**Kick-off: inline UV laser depaneling machine**

Our customers, contract electronics makers, still separate finished circuit boards from their panels by router, off the line. Dust and bending stress cost them boards. We will build a machine that stands in the SMT line and cuts panels with an ultraviolet laser, unattended. Plan for 60 machines a year at a build cost of no more than €70,000, laser included.

**Line.** Panels arrive and leave at 900 mm above the floor, adjustable by 40 mm either way. Each neighbour connects by a 14-pin SMEMA socket. Cut boards must leave on the line, each in a known place.

**Panels.** 60 to 300 mm across the line, up to 350 mm along it, 0.4 to 2.4 mm thick, with components up to 30 mm high on top. A panel and whatever carries it weigh up to 4 kg.

**Performance.** Cuts lie within 0.05 mm of their drawn place, in a hall at 18 to 28 °C. From the last cut on one panel to the first on the next, allow 10 s.

**Space.** At most 1,700 mm along the line and 1,600 mm deep, including anything that opens in daily use. Neighbours block both ends, so products are changed from the front. Floors limit us to 1,700 kg.

**Services.** 220 V AC single phase, 3 kW; air at 6 bar and cooling water, both through 8 mm tube; the plant's dust collector, by a 75 mm hose. The chiller and collector are the customer's.

**Safety and upkeep.** Laser Class 1 to IEC 60825-1 in normal running, with people walking past. Opening any access to the cutting area must stop the beam and the motion. Cutting dust must stay away from the controls.

**Design reasoning**

**What 0.05 mm and 350 mm ask for**

One scanner can't cover the panel. Mirrors turning 7° each way deflect the beam 14°, so a 350 mm field needs a focal length of 175 / 0.244 = 717 mm. The spot grows with focal length, to seven times that of a 100 mm lens. I take the 100 mm lens: its field reaches 24.4 mm each way, and stages step it over the panel.

Temperature matters as much as motion. Over 10 K, 500 mm of steel grows 0.06 mm, more than the whole allowance. Granite grows about half that, and a camera locates each panel before cutting.

**Who moves: panel or head**

Carrying the panel in both directions would need about 302 mm of free travel along the line (350 less one 48 mm field). With three conveyor sections that makes a machine over 1,840 mm long. Moving only the head needs a travelling bridge and a beam path that follows it in two directions.

I split the axes. The panel moves front to back (Y) on a table under a fixed bridge; the head moves along the line (X) on the bridge, with a focus slide (Z). The table keeps its place between the entry and exit conveyors.

Lens and camera sit 109 mm apart along X, so a 350 mm panel needs 459 mm of travel; the stroke is 500. Across the line they are 17 mm apart, so a 300 mm panel needs 317 of Y's 450 mm.

**Granite on a welded frame**

A welded steel bed would need stress relief, and then its long guide faces ground flat, for every unit. Granite comes lapped, with threaded inserts, and 60 sets a year need no tooling. Bed, two posts and beam weigh 831 kg, about half the mass limit.

The base is welded S235 tube. Its four bed pads are faced in one plane after welding, so that the bolts don't twist the granite. The bridge loads the rear more: I estimate 2.8 kN at each rear joist end. The 60 x 100 x 5 bearer then sees 2,800 N x 320 mm / 39,250 mm³ = 23 MPa.

**Stages that step and settle**

A ball screw 5 K warmer than the bed would grow 0.03 mm over 500 mm, which a motor encoder can't see. X and Y therefore have linear motors, with 0.1 micron read heads on scales bonded to the granite.

- X moves about 25 kg. Its continuous 150 N gives 6 m/s², so 300 mm/s takes 0.05 s.
- Y moves about 45 kg with the largest fixture and load. Its 200 N gives 4.4 m/s².

Each saddle is milled 6061 plate on four preloaded size 20 blocks. Limit switches sit 2 mm past the working stroke and bumpers 6 mm past it.

Z has a 200 W servo on a ball screw of 5 mm lead: 2π x 0.64 N m / 0.005 m is 804 N, about 720 N after losses, against 78 N for an 8 kg head. A ball screw runs back under that weight, so the motor has a brake.

**Bringing the beam to a moving head**

With the 15 kg laser on the carriage, X would drop to 150 / 40 = 3.8 m/s², and cooling water would run through the drag chain. The laser stays on the beam. Four mirrors lead its light through tubes and a bellows.

The bellows hangs on two 12 mm rods, which sag about 1 mm; there are 8 mm between the light and the cloth. Down to the focus slide, a 25 mm tube slides in a 30 mm one. They still overlap by 36 mm on the lower bumper.

The scan head is sealed and is replaced whole. Two round dowels 114.4 mm apart would allow only ±0.05 mm of error in their spacing, and I allow for ±0.13 between shelf and head. One dowel therefore locates the head, and a diamond pin stops it from turning. Together they accept ±0.158 mm. The remaining turn moves the field's edge by 0.012 mm, which calibration removes.

The double-walled fume nozzle is sintered PA12: the inner duct blows clean air past the lens, the outer one draws fume. A mould doesn't pay at 60 a year.

**Holding a panel that falls apart**

Edge belts alone would drop the cut boards. The panel rides on a pinned aluminium carrier, grooved under the cuts, which takes the boards out in their places. A lift raises a vacuum fixture and presses the carrier under the rail caps, 1 mm above the belts. The vacuum also flattens thin panels.

At 6 bar the 32 mm cylinder gives 804 mm² x 0.6 MPa = 482 N, of which I count on 400 N after friction. The largest fixture with its table weighs about 11 kg; with 4 kg on top that takes 147 N, and about 250 N is left to clamp.

The fixture stands on two dowels beside the fixed rail, so it fits one way only and lifts off by hand.

**One conveyor, three times**

Entry, table and exit share one design, which serves the cost aim. So do open-loop steppers for belts and width. Each belt pulls 0.4 N m / 0.016 m = 25 N. Two screws with a 2 mm lead set the rear rail from 50 to 350 mm and lock themselves; a toothed belt keeps them in step.

The six rails use 184 m of profile a year, enough for an extrusion. Their ends are milled to a lead-in, to catch a carrier across the 5 mm gaps. Webs and bases are milled 6061 plate.

**Keeping the light in and the dust out**

Open tunnels at the ports would have to be long to stop scattered light. Instead, an air cylinder lowers a steel gate at each port, with a brush that parts round the rails at any width. The shutter opens only when both gates are down.

A hinged front door 700 mm wide would break the depth limit. Ours slides on a 20 mm rod, clears 550 mm, and has a guard lock and a window that stops 355 nm light. Hatches and upper rear doors have coded switches.

Panels are 1.5 and 2 mm steel, laser cut and bent, again without tooling. Raw cut edges could cut whoever lifts off a door, so all sheet is deburred before welding and coating. A sheet deck round the granite separates the chamber from the electrics below; cables pass through membranes and cooling water stays above it. The mains isolator's back lies in the chamber, behind the left cheek, so it has a closed sheet cover with two cable glands. The lead that feeds it stays live when it is off, and needs a warning label, which isn't in the model yet. In both drag chains a divider keeps motor leads from signal leads.

**Building and servicing it**

1. Weld and coat the base, then fit the electrics while the top is open.
2. Build the Y stage on the bare bed, lower it by four lifting eyes, and lay the deck.
3. Set the conveyors in line.
4. Lay the beam and square it to Y within its bolts' play, then add X, Z, head and optics.
5. Fit the hood frame and sliding door. Slide the two side weldments over the rail ends, fit the isolator and its cover through the doorway, then add rear wall and roof.

Lift-off doors below the deck open the electrics without entering the chamber.

**Check against the brief**

- Belt height: met, 850 to 965 mm for the 860 to 940 asked. SMEMA sockets: met, two of 14 pins in the rear skin.
- Panel size and thickness: met for conveying, cutting and camera: the lane opens from 50 to 350 mm, X and Y reach as summed above, and Z's 60 mm covers every thickness. The height sensor misses about 70 mm at the upstream end of a 350 mm panel; whether the vacuum keeps that end in focus is to be tested.
- Components: met, 37 mm free for 30 mm parts under the raised brush with a 2.4 mm panel.
- 4 kg: met for lift force, as summed above, and belts, which together pull 50 N against a weight of 39 N; the lift's guides are to be tested. On the widest panels the lift pushes off-centre, and the front rail takes about 70% of the clamping force; on the narrowest it pushes just behind the rear rail's lip, and its guides must bear the tilt.
- Boards leaving in place: to be tested.
- 0.05 mm: to be tested over the hall's temperature range. Over 10 K the aluminium shelf moves the camera 110 mm x 10 x 0.000023 = 0.025 mm from the lens, half the allowance, so all errors have to be summed first.
- 10 s: to be tested. Y return 1.1, gates 1.0, belts 2.4, lift down and up 0.4, and two camera marks with the way to them 2 make 6.9 s, before settling.
- Space: met, 1,540 of 1,700 mm over the rail ends and 1,426 of 1,600 mm from open tray to exhaust spigot. Product change from the front: to be tested. The fixture's right half lies behind the open door, so it has to be lifted and moved about 160 mm to the left on its way out.
- Mass: met, about 1,500 of 1,700 kg, granite included.
- Power: met. Supplies, PC and laser take 1,570 W and the axes 305 W, before losses, for which 1,125 W of the 3 kW remain.
- Air, water and collector connections: met, for 8 mm tube and a 75 mm hose, all in the rear. The machine's ends lie only 30 mm inside the rail ends, and beside a neighbour no hand could turn an isolator, fit a plug or touch a display there. The isolator is therefore on the hood's front, at 1,030 to 1,145 mm with the belts at 850 to 965; under the deck its handle would stand at 570 mm with the belts at 860, and IEC 60204-1 asks for 600. The monitor shows every page, without a second display. Only the fans sit in the ends, as they come out inward: round their 55 x 295 mm field of holes the gap is open over 700 x 30 = 21,000 mm², against 4,800 mm² of holes. Their airflow beside a neighbour is to be tested.
- Class 1 and interlocks: to be tested, the brushes above all.
- Dust: missed at the controls, to be tested elsewhere. The backs of the monitor and buttons lie open in the chamber. They need closed sheet covers with sealed cable entries, as the isolator has; the room in front of the open door and the monitor's heat have to be worked out. The nozzle works about 57 mm above the panel, and its ring slot (1,790 mm²) is larger than its 27 mm outlet (573 mm²), so it will draw unevenly. Before release the slot must shrink from 6 mm to under 2 mm, and what it catches from that height be tested.
- Cost: not costed; a priced parts list has to be set against the €70,000. Shared conveyors, steppers and untooled sheet serve it.

I also accept 38 sizes of cap and button screw. The odd bridge cover would need a hole eased; that stays open until its 5.5 mm holes become slots.

The model that follows doesn't yet have the covers behind the monitor and buttons. They hold up its release, because the brief keeps dust off the controls; so do the nozzle's wide slot and the isolator's missing label.

design.py (build123d, millimetres) builds the pieces and their assembly, and ends with product, the parts list, where each made piece names the folder of its shop programs. Its other words: bodies: what moves as one, the first standing still; joins: how the copies of a body hold; joints: a tree, each at 0 in the pose drawn; stops: copies that meet at the end of a range; couples: gears, screws, belts and cables; cables: drawn only; order: each copy with the way it comes from, and how far; show: about six seconds of the product at work; slings: cloth or cord fast to two bodies; bends: pressed aside as the other moves; carries: the load of its use; yearly: how many are made in a year; spec: the ratings, loads, sizes and flows of such a product; drives: what moves each axis; tools: tool points with their payload. Part 1 of 6:

FILE: design.py
"""Inline UV laser depaneling machine: a Y table on a granite bed, X and Z on a granite bridge, three conveyors, and a welded cabinet."""

import functools
import math
from contextlib import contextmanager

from build123d import *


# ---------------------------------------------------------------- sizes: cabinet
HALF, DEPTH = 740, 1250
SKIRT_Z, BAND_Z, DECK_Z, SILL_Z, ROOF_Z, TOP_Z = 115, 710, 790, 985, 1670, 1730
SKIN, THIN, CHASSIS_T, FLOOR_T = 2, 1.5, 4, 5  # sheet gauges
CORNER_R = 30

LEG, LEG_X, LEG_YS = 80, 690, (50, 1200)
RAIL_W, RAIL_H, CROSS_X = 60, 40, 250  # bottom rails
RING_W, RING_WALL = 40, 6  # the tube ring behind the band, its wall thick enough to tap M6
BEARER_W, BEARER_H, JOIST_X, JOIST_Z = 60, 100, 330, 477
PAD, PAD_T, PAD_BLANK, PAD_YS = 70, 18, 20, (310, 940)  # the bed's Airy points
FOOT_X, FOOT_Y, FOOT_D, FOOT_PLATE_T = 637, 108, 90, 20
FOOT_TOP = 210  # the stud's end: the feet set the belts from 850 to 965
FRAME_Z = SKIRT_Z + SKIN
FLOOR_Z = FRAME_Z + RAIL_H + FLOOR_T
RING_X = HALF - SKIN - RING_W / 2
BAND_SCREW_YS, BAND_SCREW_XS, BAND_SCREW_Z = (187, 985), (-450, 450), 745
LEDGE, LEDGE_R, LEDGE_Z, LEDGE_KNEE, LEDGE_BAR_T = 110, 45, 735, 60, 10
LEDGE_SCREW_XS = (-600, -200, 200, 600)
PAN_Z, PAN_TOP, PAN_GAP, END_PAN_W, ENTRY_X, ENTRY_Y = 638, 757, 1, 32, (582, 660), (685, 985)  # the deck round the bed and its cable entries
SEAM_W, SEAM_DEEP, ROOF_SEAM_Y = 1, 0.3, 240

DOOR_GAP, DOOR_DEEP, LATCH_X, LATCH_DROP = 2, 25, 195, 46
LINTEL_LEG, STILE_FOOT, STILE_LAP, STILE_DEEP, SLANT_START = 22, 16, 26, 28, 12  # the rebate behind a door
HOLDER_X, HOLDER_DROP, GUARD, GUARD_PITCH, GUARD_DROP, GUARD_MAGNET_Y = 100, 12, (44, 12, 40), 30, 13, 14  # holding magnet and guard switch
LATCH_L, LATCH_H, LATCH_BODY, LATCH_SCREW_X = 112, 32, (96, 22, 20), 20
LOW_DOOR_Z, LOW_DOOR_H, FRONT_DOOR_W, SIDE_DOOR_W, SIDE_DOOR_Y = 172, 456, 976, 766, 640
HATCH_Y, HATCH_Z, HATCH_H, HATCH_REAR, HATCH_FOOT, HATCH_HEAD = 685, 1197, 391, 328, 538, 393
REAR_DOOR_X, REAR_DOOR_Z, REAR_DOOR_W, REAR_DOOR_H = 295, 860, 550, 700
VENT_Y, VENT_Z, VENT_D, VENT_PITCH, VENT_COUNT = 1115, 395, 7, 12, (5, 25)
FAN_PITCH, FAN_HOOD, FAN_HOOD_STUDS = 71.5, (88, 20, 340), 316
ISOLATOR_X, ISOLATOR_Z, ISOLATOR_SCREW = -648, 1080, 18
ISOLATOR_COVER, ISOLATOR_GLANDS = (90, 60, (-80, 40)), (32, 34)  # width, depth, foot and head from the isolator's axis; the glands' pitch and y
GLAND_AT, SOCKET_AT, AIR_AT = (-580, 260), {-1: (-545, 320), 1: (545, 320)}, ((-630, 300), (-630, 350))  # x, z in the rear skin
WATER_AT, EXHAUST_AT, EXHAUST_SCREWS = ((-660, 900), (-625, 900)), (632, 1500), 48  # x, z in the rear wall
SPIGOT_FLANGE, SPIGOT = (110, 5), (75, 68, 40)  # diameter, thickness; outside, bore, length

CHEEK_X, CONSOLE_X = -555, 125
LEAN, ROLL_Z, ROLL_R, CROWN_R, CROWN_END, ROOF_Y = 14, 1165, 900, 150, 385, 400
PORT_Y, PORT_Z = (230, 735), (847, 947)
BAFFLE_Y, BAFFLE_Z, BAFFLE_DEEP = (170, 790), (856, 1056), 70
BAFFLE_STUD_YS, EYE_Y = (220, 480, 740), 370
GATE_Y, GATE_TOP, GATE_H, GATE_STROKE = (200, 900), 950, 28, 100  # the gate behind each port, its top when shut
GATE_OFF, GATE_W, GATE_HOLE_X, BRUSH_L, BRUSH_H, BRUSH_PITCH = 1.5, 24, 15, 525, 77, 220  # from the wall's inside
RAM_Y, RAM_Z, RAM, RAM_SCREWS, RAM_PLATE_PITCH = 805, (797, 938), (26, 64), (24, (815, 890)), 44  # the gate's cylinder
GATE_PAD_T, GATE_PAD_TOP, GATE_SWITCH_AT, GATE_GUIDE_Z = 5, 905, (872, 894), (930, 1052)
METER_X, METER_Z, METER = -648, 935, (76, 62)
RECESS_X, RECESS_Z, RECESS_L = (198, 672), 1160, 452
SCREEN_X, SCREEN_UP, SCREEN = 382, 264, (306, 246)
BUTTON_X, STOP_UP, BUTTON_PITCH = 606, 138, 73
NICHE_X, NICHE_Z, NICHE_DEEP = (198, 563), (940, 1122), 40
PIVOT_Y, PIVOT_Z, CATCH_Z = 12, 972, 1108
TRAY_STOP_Y, TRAY_PIN_D, TRAY_LIP, TRAY_BACK, TRAY_SIDE = 35, 6, 15, 20, 30
TOWER_AT, TOWER_D, TOWER_LAMP_Z, TOWER_LAMP_H, TOWER_PITCH, TOWER_SCREWS = (630, 1170), 45, 210, 48, 58, 38

HOOD_TUBE, HOOD_WALL, HOOD_X, POST_FOOT_T = 40, 5, 717, 4
POST_YS, HEADER_Y, HEADER_H = (35, 185, 1228), 450, 100  # foot and head of the leaning post, rear post
HEADER_Z = ROOF_Z - SKIN - HEADER_H
DOOR_MAGNET_Z = HEADER_Z - 6
POST_SCREW_YS, WALL_SCREW_YS = (95, 1165), (140, 950, 1100)
CHEEK_SCREW_XS, CONSOLE_SCREW_XS, FRONT_SCREW_Y = (-600, -250, 80), (165, 600), 22
ROOF_SCREW_YS, ROOF_SCREW_XS, REAR_SCREW_ZS = (520, 850, 1180), (-400, 0, 400), (850, 1220, 1590)

SLIDER_X, SLIDER_W, SLIDER_TRAVEL = -5, 700, 565
SLIDER_Y, SLIDER_FOOT, SLIDER_KNEE, SLIDER_TOP, SLIDER_LEAN, SLIDER_R, SLIDER_BACK = 62, 965, 1230, 1667, 23, 45, 398
WINDOW_MARGIN, WINDOW_UP, WINDOW_T, PULL_X, PULL_Z, PULL = 112, (76, 372), 4, 63, 1122, (40, 100)
WINDOW_LAP, SWITCH_X, LOCK_L, LOCK_H = 24, -40, 44, 30  # the pane's lap and the guard lock
ROD_D, ROD_Y, ROD_Z, BUSH_X, BUSH_L, BUSH_PITCH, BUFFER_L, ROD_FOOT_PITCH = 20, 419, 1618, 70, 50, 40, 20, 42
TRACK_X, TRACK_Z, TRACK_SCREW_XS = (-550, 120), 935, (-500, -215, 70)
HOSE_CLIP_XS = (300, 420)
DOOR_TAG, SILL_TAG, TAG_L = (0, THIN, 50), (90, 32, 0), 16  # earthing tabs
BOND_X, BOND_Y, BOND_Z, RING_BOND_Z, ROOF_BOND = 660, 1168, 880, 775, (-640, 1580)  # earthing tabs in the hood
READER, READER_Y, READER_Z, READER_ARM_END, READER_SCREW_YS = 40, (455, 500), 1330, 850, (808, 836)

# ---------------------------------------------------------------- sizes: granite and the two linear-motor stages
BED_HALF, BED_Y, BED_Z = 575, (75, 1175), (JOIST_Z + PAD_T, JOIST_Z + PAD_T + 150)
BRIDGE_Y, BEAM_Z, PIER_W, PIER_BOLT_YS = (790, 990), (1110, 1390), 150, (840, 940)
PIER_X = BED_HALF - PIER_W / 2
BED_EYES, BEAM_EYE_X = (480, (160, 1090)), 380  # inserts for lifting eyes
GUIDE_L, GUIDE_HOLES, GUIDE_H, BLOCK_PITCH = 820, (14, 60), 30, (36, 32)  # size 20 rails and blocks, ISO 12090
SADDLE_T, COIL_W, COIL_CHANNEL, COIL_FACE, COIL_TOP = 40, 62, 72, 11, 40
MAGNET_L, MAGNET_W, MAGNET_HOLES = 640, 72, (6, 120)
HEAD_U, HEAD_L, HEAD_PITCH = -104, 32, 20  # the read head: beside the Z base on X, under a window of the conveyor's base on Y
SCALE_V, LIMIT_V, BUMPER_L, BUMPER_W, END_STOP_L, LEAD_HOLE = -58, 55, 12, 39, 36, (25, 14)
TRIP, OVERRUN = 2, 6  # past each end of a working stroke: the limit switch, then the bumper
# working stroke, place as drawn from mid-stroke; saddle length and width; rail gauge, block spacing, coil length; bellows' ends
X_STAGE = dict(name="X", stroke=500, at=150, length=240, width=250, gauge=180, blocks=130, coil=110, ends=520)
Y_STAGE = dict(name="Y", stroke=450, at=-110, length=320, width=340, gauge=280, blocks=230, coil=150, ends=465)
Y_MIDDLE, X_HEIGHT = 575, sum(BEAM_Z) / 2
COVER_Y, COVER_LIP, COVER_SCREW_Y = (722, 836), 45, 828
TOP_COVER_X, TOP_COVER_SCREW_XS, LOW_COVER_SCREW_XS = (-495, BED_HALF), (-400, 0, 400), (-350, 0, 350)
CHAIN_W, CHAIN_H, CHAIN_R, CHAIN_RUN, CHAIN_LAP, CHAIN_LINK = 93, 20, 63, 250, 250, 25
CHAIN_BAYS = (28, 2, 55)  # across the opening: motor leads, divider, signal leads
X_CHAIN_END, Y_CHAIN_END = (235, 773), (235, 535)  # the drag chains' moving ends
DOWEL_D, DOWEL_L, DOWEL_PLAY, DOWEL_GRIP, LEAD_IN, CLINCH_D = 5, 20, 0.05, 0.02, 0.5, 5.4

# ---------------------------------------------------------------- sizes: focus axis (x across, y up, z out of the X saddle), head and optics
Z_STROKE, Z_LEAD = (-8, 52), 5  # on its lower bumper the nozzle still stands 43 over the panel
Z_BASE_W, Z_BASE_Y, Z_BASE_T, Z_BASE_SCREWS = 176, (-255, 168), 16, ((-25, 25), (-95, 55))
Z_GAUGE, Z_GUIDE_L, Z_GUIDE_MID, Z_GUIDE_H, Z_BLOCK_YS, Z_BLOCK_PITCH = 100, 240, -68, 28, (-132, -50), 26
Z_SCREW_H, SUPPORT_PITCH, FREE_END_Y, FIXED_END_Y, COUPLING_Y = 25, 46, (-200, -180), (82, 107), (122, 164)
SLIDE_W, SLIDE_Y, SLIDE_T, SLIDE_CHANNEL = 170, (-166, -16), 30, 64
NUT_BLOCK_Y, NUT_BLOCK, NUT_D, NUT_CIRCLE, NUT_BLOCK_SCREWS = (-110, -70), (52, 40), 28, 38, ((-20, 20), (-102, -78))
Z_LIMIT_X, Z_BLOCK_L = 77, 61
PLATE_T, SERVO_PILOT, SERVO_CIRCLE, MOTOR_PLATE_SCREW_XS = 12, 50, 70, (-70, -45, 45, 70)
GUSSET_T, GUSSET_SCREW_YS, GUSSET_FOOT_YS = 8, (-105, -77), (-25, 15)
RAY_Y, RAY_Z, LASER_Y, CORNER_X, CUBE, SOCKET = 605, 1460, 900, -530, 60, 12
LASER, LASER_MID_Y, SHUTTER_L, ARM_SCREWS = (500, 150, 130), 912, 60, (44, (815, 965))
SCANNER, LENS_AT, SCANNER_SCREWS, SCANNER_DOWEL = (114, 106, 100), (14, -83), (94, 84), (34, -46)  # places on the shelf are measured from the down beam
DIAMOND_D, DIAMOND_L, DIAMOND_LAND, DIAMOND_FLANK = 4.99, 8, 1, 30  # the scanner's second pin: its head is 5 g6, and as long as its shank
DIAMOND_SHOULDER, DIAMOND_SEAT = (8, 2), (9, 2.2)  # its shoulder lies shut in between the shelf's counterbore and the scanner
SCAN_ANGLE = 7  # each mirror, either way: 24.4 on the work, and 37.4 to the beam's edge in the nozzle's mouth
NOZZLE_END, NOZZLE_BORE, MOUTH_R, JACKET_R, JACKET_TOP, NOZZLE_WALL, NOZZLE_SCREWS = -119, 48, 42, 60, -55, 2.5, (116, 64)
PURGE_Z, PURGE_D, PURGE_OUT, GAUGE_SLOT, ADJUSTER_PITCH, KEY_NOTCH_Y = -40, 10, 66, (14, 36), 44, 20
HANGER_D, HANGER_GAUGE, HANGER_RISE, HANGER_ARM_T, HANGER_SCREWS = 12, 32, 44, 5, ((835, 865), 1372)  # the rods that carry the beam bellows
CAMERA_AT, GAUGE_AT, SHELF_X, SHELF_FRONT = (-95, -100), (108, -115), 135, -145
TUBE_D, INNER_TUBE_D, TUBE_WALL, COLLAR_T, DOWN_TUBE_LS, HOSE_D, HOSE_DROP = 30, 25, 1.5, 3, (207, 158), 32, 77
HOSE_SOCKET = (62, 87)  # its floor and mouth, from the lens's axis

# ---------------------------------------------------------------- sizes: a conveyor section, from its base's underside and the fixed rail's inner face
LINE_Y, LINE_Z = 275, 900  # the usual belt height of an SMT line
SECTION_L, SECTION_PITCH, BOARD_W, BOARD_WS = 510, 515, 190, (50, 350)
TRACK_W, TRACK_H, CAP_T, CAP_LIP = 20, 52, 6, 4
FLARE, FLARE_L, FLARE_DEEP = 3, 6, 12  # lead-in at each end of a rail and its cap, 27 degrees
SECTION_Z = BED_Z[1] + GUIDE_H + SADDLE_T
BELT_Z, BELT_T, BELT_Y = LINE_Z - SECTION_Z, 1, (0.9, 5.9)
WEB_HALF, WEB_TOP, END_PLATE_Y, END_PLATE_TOP = 175, BELT_Z + 4 - TRACK_H, 378, 75
IDLER_D, IDLER_X, SNUB_GAP, PULLEY_D, MOTOR_X, MOTOR_Z = 18, 244, 40, 32, 70, 105
HUB_D, PULLEY_STEPS = 20, (9, 6.5, 1.5)  # the drive pulley's hub, rim and flange
STEPPER, STEPPER_L, STEPPER_PITCH, STEPPER_PILOT, STEPPER_SHAFT = 56.4, 45, 47.14, 38.1, 8  # NEMA 23
WIDTH_Z, LEAD_X, SHAFT_X, WIDTH_LEAD, NUT_PITCH, BUSHING_PITCH, BUSHING_L, TIMING_D = 45, 105, 150, 2, 25, 32, 57, 22
SHAFT_D, BUSHING_D, LEAD_NUT_D, BEARING_D = 12, 21, 16, 16
RAIL_SCREW_XS, WEB_SCREW_XS, BASE_SCREW_XS, BASE_SCREW_YS = (-140, -50, 140), (-165, 0, 165), (35, 127), (42, 338)
STOP_X, STOP_Y, STOP_SCREWS, STOP_STROKE = 157, 16, ((150, 86), (164, 112)), 10
PHOTOCELL_X, PHOTOCELL_T, PHOTOCELL_Z, PHOTOCELL_SUNK, EYE_ZS = 125, 13, (88, 127), 3.5, (95, 115)  # under the nose of a carrier that stands at the stop
LIFT_Y, LIFT_BODY, LIFT_TOP, LIFT_STROKE, LIFT_SCREWS = 95, (48, 112, 62), 88, 25, (30, 60)
TABLE_W, TABLE_YS, TABLE_SCREWS, FIXTURE_DOWELS = 70, (10, 330), (30, 42), (50, 25)  # the lift's table; the dowels' pitch and y, inside the narrowest lane
FIXTURE, FIXTURE_R, PLENUM_H, FIXTURE_T, CELLS, PANEL_T = (280, 160), 4, 52, 12, (3, 2), 1.6
CHAIN_LUG_X, CHAIN_LUG_YS, BED_SCREW_XS, COLLAR_L, STANDOFF_D = 163, (215, 245), (-200, -70, 70, 200), 9, 28

# ---------------------------------------------------------------- sizes: electrics
CHASSIS_X, CHASSIS_Y, CHASSIS_RISE = 600, (630, 1120), 28
DRIVE_Y, DIN_Y, DIN_X, DIN_SCREW_XS = 760, 1050, (-335, 530), (-315, 130, 520)
SERVO_XS, STEPPER_XS, SUPPLY_X, TWIN_SUPPLY_X, FILTER_X = (380, 450, 520), (40, 130, 220), -120, -280, -430
SERVO_DRIVE, STEPPER_DRIVE, SUPPLY, TWIN_SUPPLY, FILTER = (55, 170, 130), (60, 170, 110), (115, 215, 50), (98, 160, 38), (60, 120, 45)
PC, PC_AT, CONTROLLER, CONTROLLER_AT = (300, 350, 150), (-535, 330), (420, 350, 133), (0, 330)
VALVES, VALVES_AT, REGULATOR, REGULATOR_AT = (90, 120, 70), (520, 400), (50, 90, 140), (-655, 860)
DIN_GEAR = {"PLC": ([-230], 180), "Safety relay": ([-80], 108), "Circuit protector": ([20], 81), "Contactor": ([90, 140], 45),
            "Breaker": ([205], 72), "Branch breakers": ([310], 126), "Terminal row": ([445], 130)}  # middles, width
DIN_DEEP, DIN_H = 90, 80
BOARD_AT, BOARD, BOARD_R, BOARD_T, BOARD_HOLE_D, STANDOFF_H = (-420, DIN_Y), (130, 90), 3, 1.6, 3.2, 10
BOARD_HOLES = [(x, y) for x in (-60, 0, 60) for y in (-40, 40)]
BOARD_PLUGS = {"24 V": (-46, -36), "PLC": (30, -36), "valves": (-20, -36), "upstream": (-42, 36), "downstream": (-18, 36), "tower": (30, 36)}
EARTH_AT, FLOOR_EARTH_AT = (540, 1095), (460, 520)
DUCT_Y, DUCT_W, DUCT_H, DUCT_L, DUCT_SCREW_PITCH, RISER_Z = 935, 100, 80, 540, 400, 1110

# ---------------------------------------------------------------- features
X, Y, Z = Vector(1, 0, 0), Vector(0, 1, 0), Vector(0, 0, 1)
CUT = Mode.SUBTRACT
PITCH = {3: 0.5, 4: 0.7, 5: 0.8, 6: 1, 8: 1.25, 10: 1.5, 12: 1.75, 20: 2.5}
TAP_DRILL = {3: 2.5, 4: 3.3, 5: 4.2, 6: 5, 8: 6.8, 10: 8.5, 12: 10.2, 20: 17.5}
CLEAR = {3: 3.4, 4: 4.5, 5: 5.5, 6: 6.6, 8: 9, 12: 14}
COUNTERBORE = {3: 6.5, 4: 8, 5: 10, 6: 11, 8: 15, 12: 20}
ACROSS = {"X": (Y, Z, X), "Y": (X, Z, Y), "Z": (X, Y, Z)}
PIECES, THREADS = {}, []


def sin(degrees):
    return math.sin(math.radians(degrees))


def cos(degrees):
    return math.cos(math.radians(degrees))


def tan(degrees):
    return math.tan(math.radians(degrees))


def span(size, middle=0):
    return middle - size / 2, middle + size / 2


def grid(xs, ys, zs):
    """Every point of these coordinates; each is one number or several."""
    xs, ys, zs = ([v] if isinstance(v, (int, float)) else v for v in (xs, ys, zs))
    return [(x, y, z) for x in xs for y in ys for z in zs]


def row(count, pitch, middle=0):
    return [middle + pitch * (k - (count - 1) / 2) for k in range(count)]


def piece(name, **entry):
    """Enters a piece in the parts list, builds it once, and keeps the threads that were cut in it."""
    def enter(make):
        PIECES[name] = entry

        @functools.cache
        @functools.wraps(make)
        def built():
            THREADS.clear()
            part = make()
            part.threads = list(THREADS)
            if "bought" in entry and THREADS:
                entry["threads"] = part.threads
            return part
        return built
    return enter


def made(name, material, finish):
    return piece(name, folder=name.lower().replace(" ", "_"), material=material, finish=finish)


def bought(name, sold_as, finish, grams, **more):
    return piece(name, bought=sold_as, finish=finish, grams=grams, **more)


def outline(points, u, v, origin=(0, 0, 0)):
    """A face through corners (u, v) or (u, v, radius)."""
    spots = [Vector(origin) + u * p[0] + v * p[1] for p in points]
    corners = []
    for k, (p, spot) in enumerate(zip(points, spots)):
        back, on = (spots[k - 1] - spot).normalized(), (spots[(k + 1) % len(spots)] - spot).normalized()
        r, half = (p[2] if len(p) > 2 else 0), back.get_angle(on) / 2
        reach = r / tan(half)
        corners.append((spot + back * reach, spot + (back + on).normalized() * (r / sin(half) - r) if r else None, spot + on * reach))
    edges = []
    for (start, middle, end), following in zip(corners, corners[1:] + corners[:1]):
        if middle is not None:
            edges.append(Edge.make_three_point_arc(start, middle, end))
        if (following[0] - end).length > 1e-6:
            edges.append(Edge.make_line(end, following[0]))
    return Face(Wire(edges))


def prism(axis, points, reach, mode=Mode.ADD):
    """Extrudes an outline in the two other axes from reach[0] to reach[1] along this one."""
    u, v, w = ACROSS[axis]
    extrude(outline(points, u, v, w * min(reach)), abs(reach[1] - reach[0]), dir=w, mode=mode)


def rectangle(us, vs, r=0):
    return [(us[0], vs[0], r), (us[1], vs[0], r), (us[1], vs[1], r), (us[0], vs[1], r)]


def block(xs, ys, zs, mode=Mode.ADD, r=0, along="Z"):
    """A block between these limits, its edges along one axis rounded by r."""
    us, vs, reach = {"X": (ys, zs, xs), "Y": (xs, zs, ys), "Z": (xs, ys, zs)}[along]
    prism(along, rectangle(us, vs, r), reach, mode)


def boss(points, way, d, length, mode=Mode.ADD):
    with Locations(*[Plane(origin=p, z_dir=way) for p in points]):
        Cylinder(d / 2, length, align=(Align.CENTER, Align.CENTER, Align.MIN), mode=mode)


def drill(points, way, d, depth):
    boss(points, way, d, depth, CUT)


def bore(points, way, d, depth):
    """A seat with its lead-in."""
    drill(points, way, d, depth)
    with Locations(*[Plane(origin=p, z_dir=way) for p in points]):
        Cone(d / 2 + LEAD_IN, d / 2, LEAD_IN, align=(Align.CENTER, Align.CENTER, Align.MIN), mode=CUT)


def thread(points, way, d, length, male=False, pitch=None):
    for p in points:
        THREADS.append({"male": male, "d": d, "pitch": pitch or PITCH[d], "from": list(Vector(p)), "to": list(Vector(p) + way * length)})


def tap(points, way, d, depth, blind=False):
    """Tapped holes; a blind one is drilled three pitches deeper."""
    drill(points, way, d, depth)
    if blind:
        drill(points, way, TAP_DRILL[d], depth + 3 * PITCH[d])
    thread(points, way, d, depth)


def clear(points, way, d, depth, sunk=0):
    """Clearance holes for screws of size d, counterbored so deep."""
    drill(points, way, CLEAR[d], depth)
    if sunk:
        drill(points, way, COUNTERBORE[d], sunk)


def clinch_holes(points, way):
    drill(points, way, CLINCH_D, SKIN)


def dowel_holes(points, way, through=None):
    """Reamed for a press fit half a dowel deep, or for a slip fit right through."""
    drill(points, way, DOWEL_D + DOWEL_PLAY if through else DOWEL_D - DOWEL_GRIP, through or DOWEL_L / 2)
    if not through:
        drill(points, way, DOWEL_D - 0.2, DOWEL_L / 2 + 2)


def turned(points, axis="Z", at=(0, 0, 0), mode=Mode.ADD):
    """Revolves an outline of (radius, height) about an axis through at."""
    u, _, w = ACROSS[axis]
    revolve(outline(points, u, w, at), Axis(at, w), mode=mode)


def socket(at, way, d):
    """A round socket 8 long, with its key."""
    boss([at], way, d, 8)
    drill([Vector(at) + way * 2], way, d - 4, 6)
    boss([Vector(at) + Plane(origin=at, z_dir=way).x_dir * (d / 2 - 2)], way, 2, 8)


def hexagon(flats):
    return [(flats / 2 / cos(30) * cos(a), flats / 2 / cos(30) * sin(a)) for a in range(0, 360, 60)]


def beside(path, t, closed=False):
    """The path moved t to its left (to its right if t is negative), with its radii."""
    moved = []
    for k, p in enumerate(path):
        before, after = path[k - 1] if k or closed else None, path[(k + 1) % len(path)] if k + 1 < len(path) or closed else None
        a = Vector(p[0] - before[0], p[1] - before[1]).normalized() if before else None
        b = Vector(after[0] - p[0], after[1] - p[1]).normalized() if after else a
        a = b if a is None else a
        shift = Z.cross(a + b) * (t / (1 + a.dot(b)))
        moved.append((p[0] + shift.X, p[1] + shift.Y, p[2] - t * math.copysign(1, a.cross(b).Z) if len(p) > 2 and p[2] else 0))
    return moved


def folded(path, t):
    """The section of a bent sheet: one face follows the path (u, v, radius), the other lies t to its left."""
    return [*path, *beside(path, t)[::-1]]


def flange(start, end, out, up, height, t, relief=False):
    """Bends up an edge of a sheet at one thickness of radius. start and end lie on the outside corner; out points off the sheet."""
    start, along = Vector(start), Vector(end) - Vector(start)
    way = along.normalized()
    if relief:
        extrude(outline(rectangle((-2 * t, 0), (0, t)), out, up, start), along.length, dir=way, mode=CUT)
        for slot in (start - way * t, start + along):
            extrude(outline(rectangle((-3 * t, 0), (0, t)), out, up, slot), t, dir=way, mode=CUT)
    extrude(outline(folded([(-2 * t, 0), (0, 0, 2 * t), (0, height)], t), out, up, start), along.length, dir=way)


def pan(corners, depths, t):
    """A sheet on y = 0 with each edge bent toward +y; the corners (x, z) run anticlockwise. A slanted flange stops short of its corners, to clear the punch."""
    inner = beside(corners, 2 * t, closed=True)
    prism("Y", inner, (0, t))
    for a, b, depth in zip(inner, inner[1:] + inner[:1], depths):
        a, b = Vector(a[0], 0, a[1]), Vector(b[0], 0, b[1])
        along, out = (b - a).normalized(), Y.cross(b - a).normalized()
        short = along * 35 * (abs(along.X * along.Z) > 0.01)
        if short.length:
            extrude(outline(rectangle((0, 2 * t), (0, t)), out, Y, a), (b - a).length, dir=along)
        flange(a + out * 2 * t + short, b + out * 2 * t - short, out, Y, depth, t, relief=short.length > 0)


def tube(axis, w, h, wall, reach):
    """Rectangular steel tube about an axis."""
    prism(axis, rectangle(span(w), span(h), 2 * wall), reach)
    prism(axis, rectangle(span(w - 2 * wall), span(h - 2 * wall), wall), reach, CUT)


# ---------------------------------------------------------------- materials and finishes
STEEL, SHEET, GALVANISED, ALU, PROFILE = "mild steel S235", "steel DC01", "galvanised steel DX51D", "aluminium 6061-T6", "aluminium 6063-T6"
WHITE, BLACK = "#d6d7d2 paint", "#1b1b1e paint"
CLEAR_ANODISED, BLACK_ANODISED, GRANITE = "aluminium", "#202124 anodised aluminium", "#26272a stone"

# ---------------------------------------------------------------- standard fasteners
HEADS = {"Cap screw": ("ISO4762", {3: (5.5, 3), 4: (7, 4), 5: (8.5, 5), 6: (10, 6), 8: (13, 8), 12: (18, 12)}),
         "Button screw": ("ISO7380", {3: (5.7, 1.65), 4: (7.6, 2.2), 5: (9.5, 2.75), 6: (10.5, 3.3), 8: (14, 4.4)}),
         "Set screw": ("ISO4026", {}), "Stud": ("STUD", {})}
NUTS, WASHER_T = {4: (7, 3.2), 5: (8, 4.7), 20: (30, 18)}, 1.6


@functools.cache
def make_cap_screw(d, length):
    across, high = HEADS["Cap screw"][1][d]
    with BuildPart() as part:
        turned([(0, -length), (0.4 * d, -length), (d / 2, 0.1 * d - length), (d / 2, 0), (across / 2, 0), (across / 2, 0.9 * high), (across / 2 - 0.1 * high, high), (0, high)])
        prism("Z", hexagon(0.8 * d), (0.45 * high, high), CUT)
    return part.part


@functools.cache
def make_button_screw(d, length):
    across, high = HEADS["Button screw"][1][d]
    with BuildPart() as part:
        turned([(0, -length), (0.4 * d, -length), (d / 2, 0.1 * d - length), (d / 2, 0), (across / 2, 0), (across / 2, 0.15 * high), (0.38 * across, 0.65 * high), (0.22 * across, high), (0, high)])
        prism("Z", hexagon(0.6 * d), (0.35 * high, high), CUT)
    return part.part


@functools.cache
def make_set_screw(d, length):
    with BuildPart() as part:
        turned([(0, -length), (0.38 * d, -length), (d / 2, 0.12 * d - length), (d / 2, 0), (0, 0)])
        prism("Z", hexagon(d / 2), (-0.4 * length, 0), CUT)
    return part.part


@functools.cache
def make_stud(d, length):
    with BuildPart() as part:
        turned([(0, 0), (d / 2, 0), (d / 2, length - 0.12 * d), (0.38 * d, length), (0, length)])
    return part.part


@piece("Dowel", bought=f"ISO2338 {DOWEL_D}x{DOWEL_L}")
def make_dowel():
    with BuildPart() as part:
        boss([(0, 0, 0)], Z, DOWEL_D, DOWEL_L)
        chamfer(part.edges().filter_by(GeomType.CIRCLE), 0.4)
    return part.part


@bought("Diamond pin", f"diamond locating pin with shoulder, shank {DOWEL_D} m6, head {DOWEL_D} g6 with lands {DIAMOND_LAND} wide, hardened and ground", "steel", 3)
def make_diamond_pin():
    """Its shoulder stands on z = 0; the head bears only on its two lands, toward +y and -y."""
    tip = math.sqrt(DIAMOND_D ** 2 - DIAMOND_LAND ** 2) / 2 + DIAMOND_LAND / 2 / tan(DIAMOND_FLANK)
    waist = tip * tan(DIAMOND_FLANK)
    across, high = DIAMOND_SHOULDER
    with BuildPart() as part:
        boss([(0, 0, 0)], -Z, DOWEL_D, DIAMOND_L)
        boss([(0, 0, 0)], Z, across, high)
        boss([(0, 0, high)], Z, DIAMOND_D, DIAMOND_L)
        ends = part.edges().filter_by(GeomType.CIRCLE).sort_by(Axis.Z)
        chamfer([ends[0], ends[-1]], LEAD_IN)
        for side in (-1, 1):
            prism("Z", [(0, tip), (side * waist, 0), (0, -tip), (side * DOWEL_D, -tip), (side * DOWEL_D, tip)], (high, high + DIAMOND_L), CUT)
    return part.part


@piece("Clinch nut", bought="CLINCH M4")
def make_clinch_nut():
    with BuildPart() as part:
        turned([(2, -0.9), (CLINCH_D / 2, -0.9), (CLINCH_D / 2, 0), (3.95, 0), (3.95, 2), (2, 2)])
    return part.part


@piece("Washer", bought="ISO7089 M6")
def make_washer():
    with BuildPart() as part:
        turned(rectangle((3.2, 6), (0, WASHER_T)))
    return part.part


@functools.cache
def make_nut(d):
    flats, high = NUTS[d]
    with BuildPart() as part:
        prism("Z", hexagon(flats), (0, high))
        drill([(0, 0, 0)], Z, d, high)
    return part.part


# ---------------------------------------------------------------- base frame: welded tube
INNER_X, INNER_Y = LEG_X - LEG / 2, LEG_YS[1] - LEG_YS[0] - LEG  # room between the legs
RING_H, RING_SIDE_L = DECK_Z - BAND_Z, DEPTH - SKIN - 2 * RING_W
RING_MID_Y, RING_MID_Z = (DEPTH - SKIN) / 2, (DECK_Z + BAND_Z) / 2
RAIL_OUT = (LEG - RAIL_W) / 2  # the bottom rails lie flush with the legs' outsides, the bearers with their insides


@made("Leg", STEEL, WHITE)
def make_leg():
    with BuildPart() as part:
        tube("Z", LEG, LEG, 4, (0, BAND_Z - FRAME_Z))
    return part.part


@made("Long rail", STEEL, WHITE)
def make_long_rail():
    with BuildPart() as part:
        tube("X", RAIL_W, RAIL_H, 3, span(2 * INNER_X))
    return part.part


@made("Side rail", STEEL, WHITE)
def make_side_rail():
    with BuildPart() as part:
        tube("Y", RAIL_W, RAIL_H, 3, span(INNER_Y))
    return part.part


@made("Cross rail", STEEL, WHITE)
def make_cross_rail():
    with BuildPart() as part:
        tube("Y", RAIL_W, RAIL_H, 3, span(INNER_Y + 4 * RAIL_OUT))
    return part.part


@made("Bearer", STEEL, WHITE)
def make_bearer():
    with BuildPart() as part:
        tube("X", BEARER_W, BEARER_H, 5, span(2 * INNER_X))
    return part.part


@made("Joist", STEEL, WHITE)
def make_joist():
    with BuildPart() as part:
        tube("Y", LEG, LEG, 4, span(INNER_Y))
        clear(grid(0, [y - DEPTH / 2 for y in PAD_YS], LEG / 2), -Z, 12, 4)  # passes the tap that threads the pad
    return part.part


@made("Front ring tube", STEEL, WHITE)
def make_front_ring_tube():
    with BuildPart() as part:
        tube("X", RING_W, RING_H, RING_WALL, span(2 * (HALF - SKIN)))
        clear(grid(LEDGE_SCREW_XS, -RING_W / 2, 0), Y, 8, RING_WALL)
        drill(grid(LEDGE_SCREW_XS, RING_W / 2, 0), -Y, 16, RING_WALL)  # passes the screw's head
        tap(grid(CHEEK_SCREW_XS + CONSOLE_SCREW_XS, FRONT_SCREW_Y - RING_W / 2, RING_H / 2), -Z, 6, RING_WALL)
        tap(grid(BAND_SCREW_XS, RING_W / 2, BAND_SCREW_Z - RING_MID_Z), -Y, 6, RING_WALL)  # for the deck
    return part.part


@made("Rear ring tube", STEEL, WHITE)
def make_rear_ring_tube():
    with BuildPart() as part:
        tube("X", RING_W, RING_H, RING_WALL, span(2 * (HALF - SKIN)))
        for side in (-1, 1):  # for the deck inside and the band outside
            tap(grid(BAND_SCREW_XS, side * RING_W / 2, BAND_SCREW_Z - RING_MID_Z), -Y * side, 6, RING_WALL)
    return part.part


@made("Side ring tube", STEEL, WHITE)
def make_side_ring_tube():
    with BuildPart() as part:
        tube("Y", RING_W, RING_H, RING_WALL, span(RING_SIDE_L))
        for side in (-1, 1):  # for the deck inside and the band outside
            tap(grid(side * RING_W / 2, [y - RING_MID_Y for y in BAND_SCREW_YS], BAND_SCREW_Z - RING_MID_Z), -X * side, 6, RING_WALL)
        tap(grid(0, [y - RING_MID_Y for y in POST_SCREW_YS + WALL_SCREW_YS], RING_H / 2), -Z, 6, RING_WALL)
    return part.part


@made("Foot plate", STEEL, WHITE)
def make_foot_plate():
    """Fills the corner between two rails and a leg; its origin is the foot's axis."""
    leg_x, leg_y = INNER_X - FOOT_X, LEG_YS[0] + LEG / 2 - FOOT_Y
    rail_x, rail_y = leg_x + 2 * RAIL_OUT, leg_y - 2 * RAIL_OUT
    with BuildPart() as part:
        prism("Z", [(-70, rail_y), (leg_x, rail_y), (leg_x, leg_y), (rail_x, leg_y), (rail_x, 70), (-20, 70), (-70, 20)], (0, FOOT_PLATE_T))
        tap([(0, 0, FOOT_PLATE_T)], -Z, 20, FOOT_PLATE_T)
    return part.part


def bed_pad(t, tapped=False):
    with BuildPart() as part:
        block(span(PAD - 20), span(2 * PAD), (0, t), r=5)
        if tapped:
            tap([(0, 0, t)], -Z, 12, t)
    return part.part


@made("Bed pad", STEEL, WHITE)
def make_bed_pad():
    """The four are faced in one plane after welding, so that the granite isn't twisted, and then tapped."""
    return bed_pad(PAD_T, tapped=True)


@made("Floor", STEEL, WHITE)
def make_floor():
    """Its corners are notched for the legs and the feet's studs."""
    x, y, notch_x, notch_y = LEG_X + RAIL_OUT, DEPTH / 2 - LEG_YS[0] + RAIL_OUT, FOOT_X - 15, DEPTH / 2 - FOOT_Y - 15
    quarter = [(x, notch_y), (notch_x, notch_y), (notch_x, y)]
    corners = quarter + [(-a, b) for a, b in quarter[::-1]]
    with BuildPart() as part:
        prism("Z", [(a, b + DEPTH / 2) for a, b in corners + [(-a, -b) for a, b in corners]], (-FLOOR_T, 0))
        tap(FLOOR_SCREWS, -Z, 5, FLOOR_T)
        tap([(*FLOOR_EARTH_AT, 0)], -Z, 4, FLOOR_T)
    return part.part


@bought("Levelling foot", "levelling foot M20 x 160, pad 90, 15 kN", "zinc steel", 900)
def make_levelling_foot():
    with BuildPart() as part:
        turned([(0, 0), (FOOT_D / 2, 0), (FOOT_D / 2, 20, 5), (18, 32), (18, 38), (10, 38), (10, FOOT_TOP - 1), (9, FOOT_TOP), (0, FOOT_TOP)])
        prism("Z", hexagon(24), (38, 52))
        thread([(0, 0, FOOT_TOP)], -Z, 20, FOOT_TOP - 55, male=True)
    return part.part


# ---------------------------------------------------------------- deck: a pan between ring and bed that parts the cutting chamber from the electrics; its joints get a bead of silicone
def side_deck(side):
    inner, outer, leg = side * (BED_HALF + PAN_GAP), side * (RING_X - RING_W / 2), side * (INNER_X - 2)
    ys = span(INNER_Y - 4, DEPTH / 2)
    with BuildPart() as part:
        prism("Y", folded([(inner, PAN_Z), (outer, PAN_Z, 2 * SKIN), (outer, PAN_TOP)], side * SKIN), ys)
        block((inner, leg), BED_Y, (PAN_Z, PAN_Z + SKIN))
        block([side * x for x in ENTRY_X], ENTRY_Y, (PAN_Z, PAN_Z + SKIN), CUT, r=6)
        clear(grid(outer, BAND_SCREW_YS, BAND_SCREW_Z), -X * side, 6, SKIN)
    return part.part


@made("Left deck", GALVANISED, "zinc steel")
def make_left_deck():
    return side_deck(-1)


@made("Right deck", GALVANISED, "zinc steel")
def make_right_deck():
    return side_deck(1)


@made("End deck", GALVANISED, "zinc steel")
def make_end_deck():
    """Its origin is on the ring's inside, +y toward the bed."""
    with BuildPart() as part:
        prism("X", folded([(0, PAN_TOP), (0, PAN_Z, 2 * SKIN), (END_PAN_W, PAN_Z)], SKIN), span(2 * (INNER_X - 2)))
        clear(grid(BAND_SCREW_XS, 0, BAND_SCREW_Z), Y, 6, SKIN)
    return part.part


def cable_entry(side):
    """A membrane in a grooved rim, pierced for each lead that rises through it."""
    xs, top = sorted(side * x for x in ENTRY_X), PAN_Z + SKIN
    with BuildPart() as part:
        for lip, zs in ((0.8, (PAN_Z - 1.5, PAN_Z)), (0, (PAN_Z, top)), (4, (top, top + 3))):
            block((xs[0] - lip, xs[1] + lip), (ENTRY_Y[0] - lip, ENTRY_Y[1] + lip), zs, r=6 + lip)
        for cable in CABLES:
            for (_, a, _), (_, b, _) in zip(cable["through"], cable["through"][1:]):
                if a[2] < PAN_Z <= b[2] and side * a[0] > 0:
                    drill([(*a[:2], PAN_Z - 1.5)], Z, cable["d"], 10)
    return part.part


@bought("Left cable entry", "membrane cable entry plate for a 300 x 78 opening", "black rubber", 170, material="rubber")
def make_left_cable_entry():
    return cable_entry(-1)


@bought("Right cable entry", "membrane cable entry plate for a 300 x 78 opening, right side", "black rubber", 170, material="rubber")
def make_right_cable_entry():
    return cable_entry(1)


# ---------------------------------------------------------------- base skins, band and ledge
def box_corners(w, h):
    return [p[:2] for p in rectangle(span(w), (0, h))]


def hatch_corners(side):
    """Seen from outside; the slanted edge is the front one."""
    corners = [(-HATCH_FOOT, 0), (HATCH_REAR, 0), (HATCH_REAR, HATCH_H), (-HATCH_HEAD, HATCH_H)]
    return corners if side > 0 else [(-corners[k][0], corners[k][1]) for k in (1, 0, 3, 2)]


def opening(corners, u, z):
    return [(u + a, z + b) for a, b, _ in beside(corners, -DOOR_GAP, closed=True)]


def skirt_flanges(start, end, inward):
    for z, out in ((SKIRT_Z, -Z), (BAND_Z, Z)):
        flange((*start, z), (*end, z), out, inward, 36, SKIN, relief=True)


def side_skin(side):
    x, through = side * HALF, (side * HALF, side * (HALF - SKIN))
    with BuildPart() as part:
        prism("Z", folded([(side * (HALF - CORNER_R - 10), 0), (x, 0, CORNER_R), (x, DEPTH - SKIN)], side * SKIN), (SKIRT_Z, BAND_Z))
        skirt_flanges((x, DEPTH / 2 - INNER_Y / 2 + 10), (x, DEPTH / 2 + INNER_Y / 2 - 10), -X * side)
        prism("X", opening(box_corners(SIDE_DOOR_W, LOW_DOOR_H), SIDE_DOOR_Y, LOW_DOOR_Z), through, CUT)
        drill(grid(x, row(VENT_COUNT[0], VENT_PITCH, VENT_Y), row(VENT_COUNT[1], VENT_PITCH, VENT_Z)), -X * side, VENT_D, SKIN)
        drill(grid(x, VENT_Y, span(FAN_HOOD_STUDS, VENT_Z)), -X * side, 4, SKIN)
    return part.part


@made("Left skin", SHEET, WHITE)
def make_left_skin():
    return side_skin(-1)


@made("Right skin", SHEET, WHITE)
def make_right_skin():
    return side_skin(1)


@made("Front skin", SHEET, WHITE)
def make_front_skin():
    with BuildPart() as part:
        block(span(2 * (HALF - CORNER_R - 10)), (0, SKIN), (SKIRT_Z, BAND_Z))
        skirt_flanges((10 - INNER_X, 0), (INNER_X - 10, 0), Y)
        prism("Y", opening(box_corners(FRONT_DOOR_W, LOW_DOOR_H), 0, LOW_DOOR_Z), (0, SKIN), CUT)
    return part.part


@made("Rear skin", SHEET, WHITE)
def make_rear_skin():
    with BuildPart() as part:
        block(span(2 * HALF), (DEPTH - SKIN, DEPTH), (SKIRT_Z, BAND_Z))
        skirt_flanges((10 - INNER_X, DEPTH), (INNER_X - 10, DEPTH), -Y)
        prism("Y", opening(box_corners(FRONT_DOOR_W, LOW_DOOR_H), 0, LOW_DOOR_Z), (DEPTH - SKIN, DEPTH), CUT)
        drill([(x, DEPTH, z) for x, z in (GLAND_AT, *SOCKET_AT.values())], -Y, 20.5, SKIN)
        drill([(x, DEPTH, z) for x, z in AIR_AT], -Y, 14.5, SKIN)
    return part.part


@made("Fan hood", GALVANISED, "zinc steel")
def make_fan_hood():
    """Covers the whole field of vents, so that all of the fan's air goes through the filter mat."""
    w, deep, high = FAN_HOOD
    with BuildPart() as part:
        pan([p[:2] for p in rectangle(span(w), span(high))], [deep] * 4, THIN)
        drill([(0, 0, 0)], Y, 74, THIN)
        drill(grid(span(FAN_PITCH), 0, span(FAN_PITCH)), Y, 4, THIN)
        clear(grid(0, 0, span(FAN_HOOD_STUDS)), Y, 4, THIN)
    return part.part


@bought("Filter mat", "polyester filter mat G3, 300 x 84 x 8", "#e8e8e4 fabric", 5, material="felt")
def make_filter_mat():
    with BuildPart() as part:
        block(span(FAN_HOOD[0] - 4), (0, 8), span(300))
    return part.part


def isolator_studs(y):
    """They hold the isolator's cover; measured from the isolator's axis."""
    foot, head = ISOLATOR_COVER[2]
    return grid(span(72), y, (foot - 8, head + 8))


@made("Isolator cover", SHEET, WHITE)
def make_isolator_cover():
    """Keeps the chamber's dust off the isolator. Its corners are welded shut, and its rim gets a bead of silicone."""
    w, deep, (foot, head) = ISOLATOR_COVER
    ear = w / 2 - 2 * SKIN
    with BuildPart() as part:
        pan([p[:2] for p in rectangle(span(w), (foot, head))], [deep - 2 * SKIN, deep, deep - 2 * SKIN, deep], SKIN)
        for z, up in ((foot + SKIN, -Z), (head - SKIN, Z)):
            flange((-ear, deep, z), (ear, deep, z), Y, up, 16, SKIN)
        clear(isolator_studs(deep), -Y, 4, SKIN)
        drill(grid(span(ISOLATOR_GLANDS[0]), SKIN + deep - ISOLATOR_GLANDS[1], foot), Z, 20.5, SKIN)
    return part.part


@made("Side band", SHEET, BLACK)
def make_side_band():
    with BuildPart() as part:
        block(span(SKIN), (0, DEPTH), span(RING_H))
        clear(grid(-SKIN / 2, BAND_SCREW_YS, BAND_SCREW_Z - RING_MID_Z), X, 6, SKIN)
    return part.part


@made("Rear band", SHEET, BLACK)
def make_rear_band():
    with BuildPart() as part:
        block(span(2 * (HALF - SKIN)), (-SKIN, 0), span(RING_H))
        clear(grid(BAND_SCREW_XS, 0, BAND_SCREW_Z - RING_MID_Z), -Y, 6, SKIN)
    return part.part


@made("Ledge fascia", SHEET, BLACK)
def make_ledge_fascia():
    with BuildPart() as part:
        prism("Z", folded([(-HALF, 0), (-HALF, -LEDGE, LEDGE_R), (HALF, -LEDGE, LEDGE_R), (HALF, 0)], SKIN), (BAND_Z, DECK_Z))
        prism("X", [(0, BAND_Z), (-LEDGE_KNEE, LEDGE_Z), (-LEDGE, LEDGE_Z), (-LEDGE, BAND_Z)], span(2 * HALF), CUT)
    return part.part


LEDGE_PLAN = [(SKIN - HALF, 0), (SKIN - HALF, SKIN - LEDGE, LEDGE_R - SKIN), (HALF - SKIN, SKIN - LEDGE, LEDGE_R - SKIN), (HALF - SKIN, 0)]


@made("Ledge top", SHEET, BLACK)
def make_ledge_top():
    with BuildPart() as part:
        prism("Z", LEDGE_PLAN, (-SKIN, 0))
    return part.part


@made("Ledge soffit", SHEET, BLACK)
def make_ledge_soffit():
    foot = BAND_Z + (LEDGE_Z - BAND_Z) * (LEDGE_BAR_T + 1) / LEDGE_KNEE
    with BuildPart() as part:
        prism("X", folded([(SKIN - LEDGE, LEDGE_Z), (-LEDGE_KNEE, LEDGE_Z, SKIN), (-LEDGE_BAR_T - 1, foot)], SKIN), span(2 * (HALF - SKIN)))
        prism("Z", LEDGE_PLAN, (BAND_Z, DECK_Z), Mode.INTERSECT)
    return part.part


@made("Ledge bar", STEEL, BLACK)
def make_ledge_bar():
    with BuildPart() as part:
        block(span(2 * (HALF - SKIN)), (-LEDGE_BAR_T, 0), (-RING_H / 2, RING_H / 2 - SKIN))
        tap(grid(LEDGE_SCREW_XS, 0, 0), -Y, 8, LEDGE_BAR_T)
    return part.part


# ---------------------------------------------------------------- lift-off doors: origin at the middle of the lower outside edge, +y inward
TAB_W, TAB_Y = 30, DOOR_DEEP - 1
STRIP_L, HATCH_SILL_L, HATCH_LINTEL_L = (w + DOOR_GAP for w in (REAR_DOOR_W, HATCH_REAR + HATCH_FOOT, HATCH_REAR + HATCH_HEAD))

HATCH_SILL_X, HATCH_LINTEL_X = (HATCH_REAR - HATCH_FOOT) / 2, (HATCH_REAR - HATCH_HEAD) / 2  # their middles, on the right side
HATCH_SLANT = math.degrees(math.atan2(HATCH_FOOT - HATCH_HEAD, HATCH_H))


def door_pan(corners, guard_x=None):
    """Two tabs drop into the sill; two latches clamp the top flange to the lintel. A door of the cutting chamber carries a guard magnet."""
    sides = [8 if a[0] != b[0] and a[1] != b[1] else DOOR_DEEP for a, b in zip(corners[1:], corners[2:] + corners[:1])]  # a slanted edge is shallow, to tilt in
    pan(corners, [TAB_Y - 2 * THIN, *sides], THIN)
    for x in span(2 * LATCH_X):
        flange((x - TAB_W / 2, TAB_Y, THIN), (x + TAB_W / 2, TAB_Y, THIN), Y, -Z, 11, THIN)
        block(span(LATCH_BODY[0] + 1, x), (0, THIN), span(LATCH_BODY[1] + 1, corners[2][1] - LATCH_DROP), CUT)
    if guard_x is not None:
        drill(grid(span(GUARD_PITCH, guard_x), GUARD_MAGNET_Y, corners[2][1]), -Z, 4, THIN)


@made("Front door", SHEET, WHITE)
def make_front_door():
    with BuildPart() as part:
        door_pan(box_corners(FRONT_DOOR_W, LOW_DOOR_H))
    return part.part


@made("Side door", SHEET, WHITE)
def make_side_door():
    with BuildPart() as part:
        door_pan(box_corners(SIDE_DOOR_W, LOW_DOOR_H))
    return part.part


@made("Rear door", SHEET, WHITE)
def make_rear_door():
    with BuildPart() as part:
        door_pan(box_corners(REAR_DOOR_W, REAR_DOOR_H), 0)
    return part.part


@made("Right hatch", SHEET, WHITE)
def make_right_hatch():
    with BuildPart() as part:
        door_pan(hatch_corners(1), HATCH_LINTEL_X)
    return part.part


@made("Left hatch", SHEET, WHITE)
def make_left_hatch():
    with BuildPart() as part:
        door_pan(hatch_corners(-1), -HATCH_LINTEL_X)
    return part.part


def lintel(length):
    with BuildPart() as part:
        prism("X", folded([(SKIN, 24), (SKIN, DOOR_GAP, 2 * SKIN), (DOOR_DEEP, DOOR_GAP, SKIN), (DOOR_DEEP, -LINTEL_LEG)], SKIN), span(length))
        clear([(HOLDER_X, DOOR_DEEP, -HOLDER_DROP)], Y, 4, SKIN)
        drill(grid(span(GUARD_PITCH), DOOR_DEEP, -GUARD_DROP), Y, 4, SKIN)  # a guard switch's studs, where the door has one
    return part.part


def sill(length, slot_xs):
    with BuildPart() as part:
        prism("X", folded([(38, 0), (SKIN, 0, 2 * SKIN), (SKIN, -14)], SKIN), span(length))
        for x in slot_xs:
            block(span(TAB_W + 1, x), (TAB_Y - 2 * THIN - 0.5, TAB_Y + 3.5), (-SKIN, 0), CUT)
    return part.part


def stile(length):
    """Laps an upright edge from behind, so that no light leaves by the gap; the edge is x = 0, and the door lies toward -x."""
    with BuildPart() as part:
        prism("Z", folded([(-STILE_LAP, STILE_DEEP), (DOOR_GAP, STILE_DEEP, SKIN), (DOOR_GAP, SKIN, 2 * SKIN), (DOOR_GAP + STILE_FOOT, SKIN)], SKIN), span(length))
    return part.part


@made("Door lintel", SHEET, WHITE)
def make_door_lintel():
    return lintel(STRIP_L)


@made("Door sill", SHEET, WHITE)
def make_door_sill():
    return sill(STRIP_L, span(2 * LATCH_X))


@made("Door stile", SHEET, WHITE)
def make_door_stile():
    """Two of them stiffen the mullion between the rear doors."""
    return stile(REAR_DOOR_H + 2 * SKIN)


@made("Hatch lintel", SHEET, WHITE)
def make_hatch_lintel():
    return lintel(HATCH_LINTEL_L)


@made("Hatch sill", SHEET, WHITE)
def make_hatch_sill():
    """Slotted for either side of the machine."""
    return sill(HATCH_SILL_L, [x for middle in span(2 * HATCH_SILL_X) for x in span(2 * LATCH_X, middle)])


@made("Hatch stile", SHEET, WHITE)
def make_hatch_stile():
    return stile(HATCH_H + 2 * SKIN)


@bought("Door holder", "pot magnet 16 x 23.5, tapped M4, 45 N", "nickel", 35)
def make_door_holder():
    """Keeps an unlatched door upright on its sill until a hand pulls it off."""
    with BuildPart() as part:
        boss([(0, THIN, 0)], Y, 16, DOOR_DEEP - THIN)
        tap([(0, DOOR_DEEP, 0)], -Y, 4, 8)
    return part.part


@bought("Guard switch", "coded magnetic safety switch, two channels, 24 V", "black plastic", 45)
def make_guard_switch():
    w, deep, high = GUARD
    with BuildPart() as part:
        block(span(w), (0, deep), (8 - high, 8), r=3, along="Y")
        clear(grid(span(GUARD_PITCH), 0, 0), Y, 4, deep)
    return part.part


@bought("Guard magnet", "coded actuator for a magnetic safety switch", "black plastic", 25)
def make_guard_magnet():
    with BuildPart() as part:
        block(span(GUARD[0]), span(18), (-3, 0), r=3)
        block(span(18), span(18), (-42, -3))
        clear(grid(span(GUARD_PITCH), 0, 0), -Z, 4, 3)
    return part.part


@bought("Latch", "flush swing-handle cam latch MS603 with key lock, 112 x 32", "#9a9da0 zinc", 130)
def make_latch():
    w, h, deep = LATCH_BODY
    with BuildPart() as part:
        block(span(LATCH_L), (-3, 0), span(LATCH_H), r=3, along="Y")
        block(span(w), (0, deep), span(h))
        block(span(w), (-3, -2), span(h - 2), CUT, r=2, along="Y")
        block((-20, w / 2 - 2), (-3, -2), span(h - 6), r=2, along="Y")
        boss([(-34, -2, 0)], -Y, 16, 1.5)
        tap(grid(span(2 * LATCH_SCREW_X), deep, 0), -Y, 4, 10)
    return part.part


@bought("Latch cam", "rear clamp and cam for latch MS603", "#3a3b3d zinc", 70)
def make_latch_cam():
    w, h, deep = LATCH_BODY
    back = DOOR_DEEP + SKIN
    with BuildPart() as part:
        prism("Z", folded([(-w / 2 - 2, THIN), (-w / 2 - 2, deep + 1, 1), (w / 2 + 2, deep + 1, 1), (w / 2 + 2, THIN)], 3), span(h))
        boss([(36, deep + 4, 0)], Y, 16, back - deep + 2)
        block(span(18, 36), (back, back + 3), (-9, LATCH_DROP - 2), r=4, along="Y")
        clear(grid(span(2 * LATCH_SCREW_X), deep + 4, 0), -Y, 4, 3)
    return part.part


# ---------------------------------------------------------------- hood frame: welded tube
HOOD_FOOT_Z, HOOD_RAIL_Z = DECK_Z + POST_FOOT_T, ROOF_Z - 2 * SKIN - HOOD_TUBE / 2
POST_H = HOOD_RAIL_Z - HOOD_TUBE / 2 - HOOD_FOOT_Z
POST_LEAN = math.degrees(math.atan2(POST_YS[1] - POST_YS[0], POST_H))
POST_L = POST_H / cos(POST_LEAN)
HOOD_RAIL_Y, REAR_RAIL_ZS = (POST_YS[1] - 30, DEPTH - SKIN), (HOOD_FOOT_Z + HOOD_TUBE / 2, HOOD_RAIL_Z + SKIN)
ROD_FOOT_XS = (SLIDER_X - SLIDER_TRAVEL + BUSH_X - BUSH_L / 2 - BUFFER_L - 10, SLIDER_X + SLIDER_W - BUSH_X + BUSH_L / 2 + BUFFER_L + 10)
DOOR_MAGNET_X = SWITCH_X + LOCK_L - SLIDER_X + SLIDER_TRAVEL  # on the door; shut, it meets the lock end on


@made("Post foot", STEEL, WHITE)
def make_post_foot():
    with BuildPart() as part:
        block(span(RING_W), (-83, 14), (0, POST_FOOT_T), r=2)
        clear([(0, 0, POST_FOOT_T)], -Z, 6, POST_FOOT_T)
    return part.part


@made("Front post", STEEL, WHITE)
def make_front_post():
    rise = HOOD_TUBE * tan(POST_LEAN)
    with BuildPart() as part:
        tube("Z", HOOD_TUBE, HOOD_TUBE, HOOD_WALL, (-rise, POST_L + rise))
        prism("X", [(-HOOD_TUBE, -rise), (HOOD_TUBE, rise), (HOOD_TUBE, POST_L + rise), (-HOOD_TUBE, POST_L - rise)], span(2 * HOOD_TUBE), Mode.INTERSECT)
    return part.part


@made("Rear post", STEEL, WHITE)
def make_rear_post():
    with BuildPart() as part:
        tube("Z", HOOD_TUBE, HOOD_TUBE, HOOD_WALL, (0, POST_H))
        tap(grid(0, HOOD_TUBE / 2, [z - HOOD_FOOT_Z for z in REAR_SCREW_ZS]), -Y, 5, HOOD_WALL)
    return part.part


@made("Roof rail", STEEL, WHITE)
def make_roof_rail():
    with BuildPart() as part:
        tube("Y", HOOD_TUBE, HOOD_TUBE, HOOD_WALL, HOOD_RAIL_Y)
        tap(grid(0, ROOF_SCREW_YS, HOOD_TUBE / 2), -Z, 5, HOOD_WALL)
    return part.part


@made("Rear roof rail", STEEL, WHITE)
def make_rear_roof_rail():
    with BuildPart() as part:
        tube("X", HOOD_TUBE, HOOD_TUBE, HOOD_WALL, span(2 * HOOD_X - HOOD_TUBE))
        tap(grid(ROOF_SCREW_XS, 0, HOOD_TUBE / 2), -Z, 5, HOOD_WALL)
        tap(grid(ROOF_SCREW_XS, HOOD_TUBE / 2, 0), -Y, 5, HOOD_WALL)
    return part.part


@made("Rear foot rail", STEEL, WHITE)
def make_rear_foot_rail():
    with BuildPart() as part:
        tube("X", HOOD_TUBE, HOOD_TUBE, HOOD_WALL, span(2 * HOOD_X - HOOD_TUBE))
        tap(grid(ROOF_SCREW_XS, HOOD_TUBE / 2, 0), -Y, 5, HOOD_WALL)
    return part.part


@made("Header", STEEL, WHITE)
def make_header():
    up = ROD_Z - HEADER_Z - HEADER_H / 2
    with BuildPart() as part:
        tube("X", HOOD_TUBE, HEADER_H, RING_WALL, span(2 * HOOD_X - HOOD_TUBE))
        tap(grid(ROD_FOOT_XS, -HOOD_TUBE / 2, span(ROD_FOOT_PITCH, up)), Y, 6, RING_WALL)
        tap(grid([*span(GUARD_PITCH, SWITCH_X), *HOSE_CLIP_XS], 0, -HEADER_H / 2), Z, 4, RING_WALL)
    return part.part


# ---------------------------------------------------------------- hood
KNEE_Z = ROLL_Z + ROLL_R * tan(LEAN / 2)
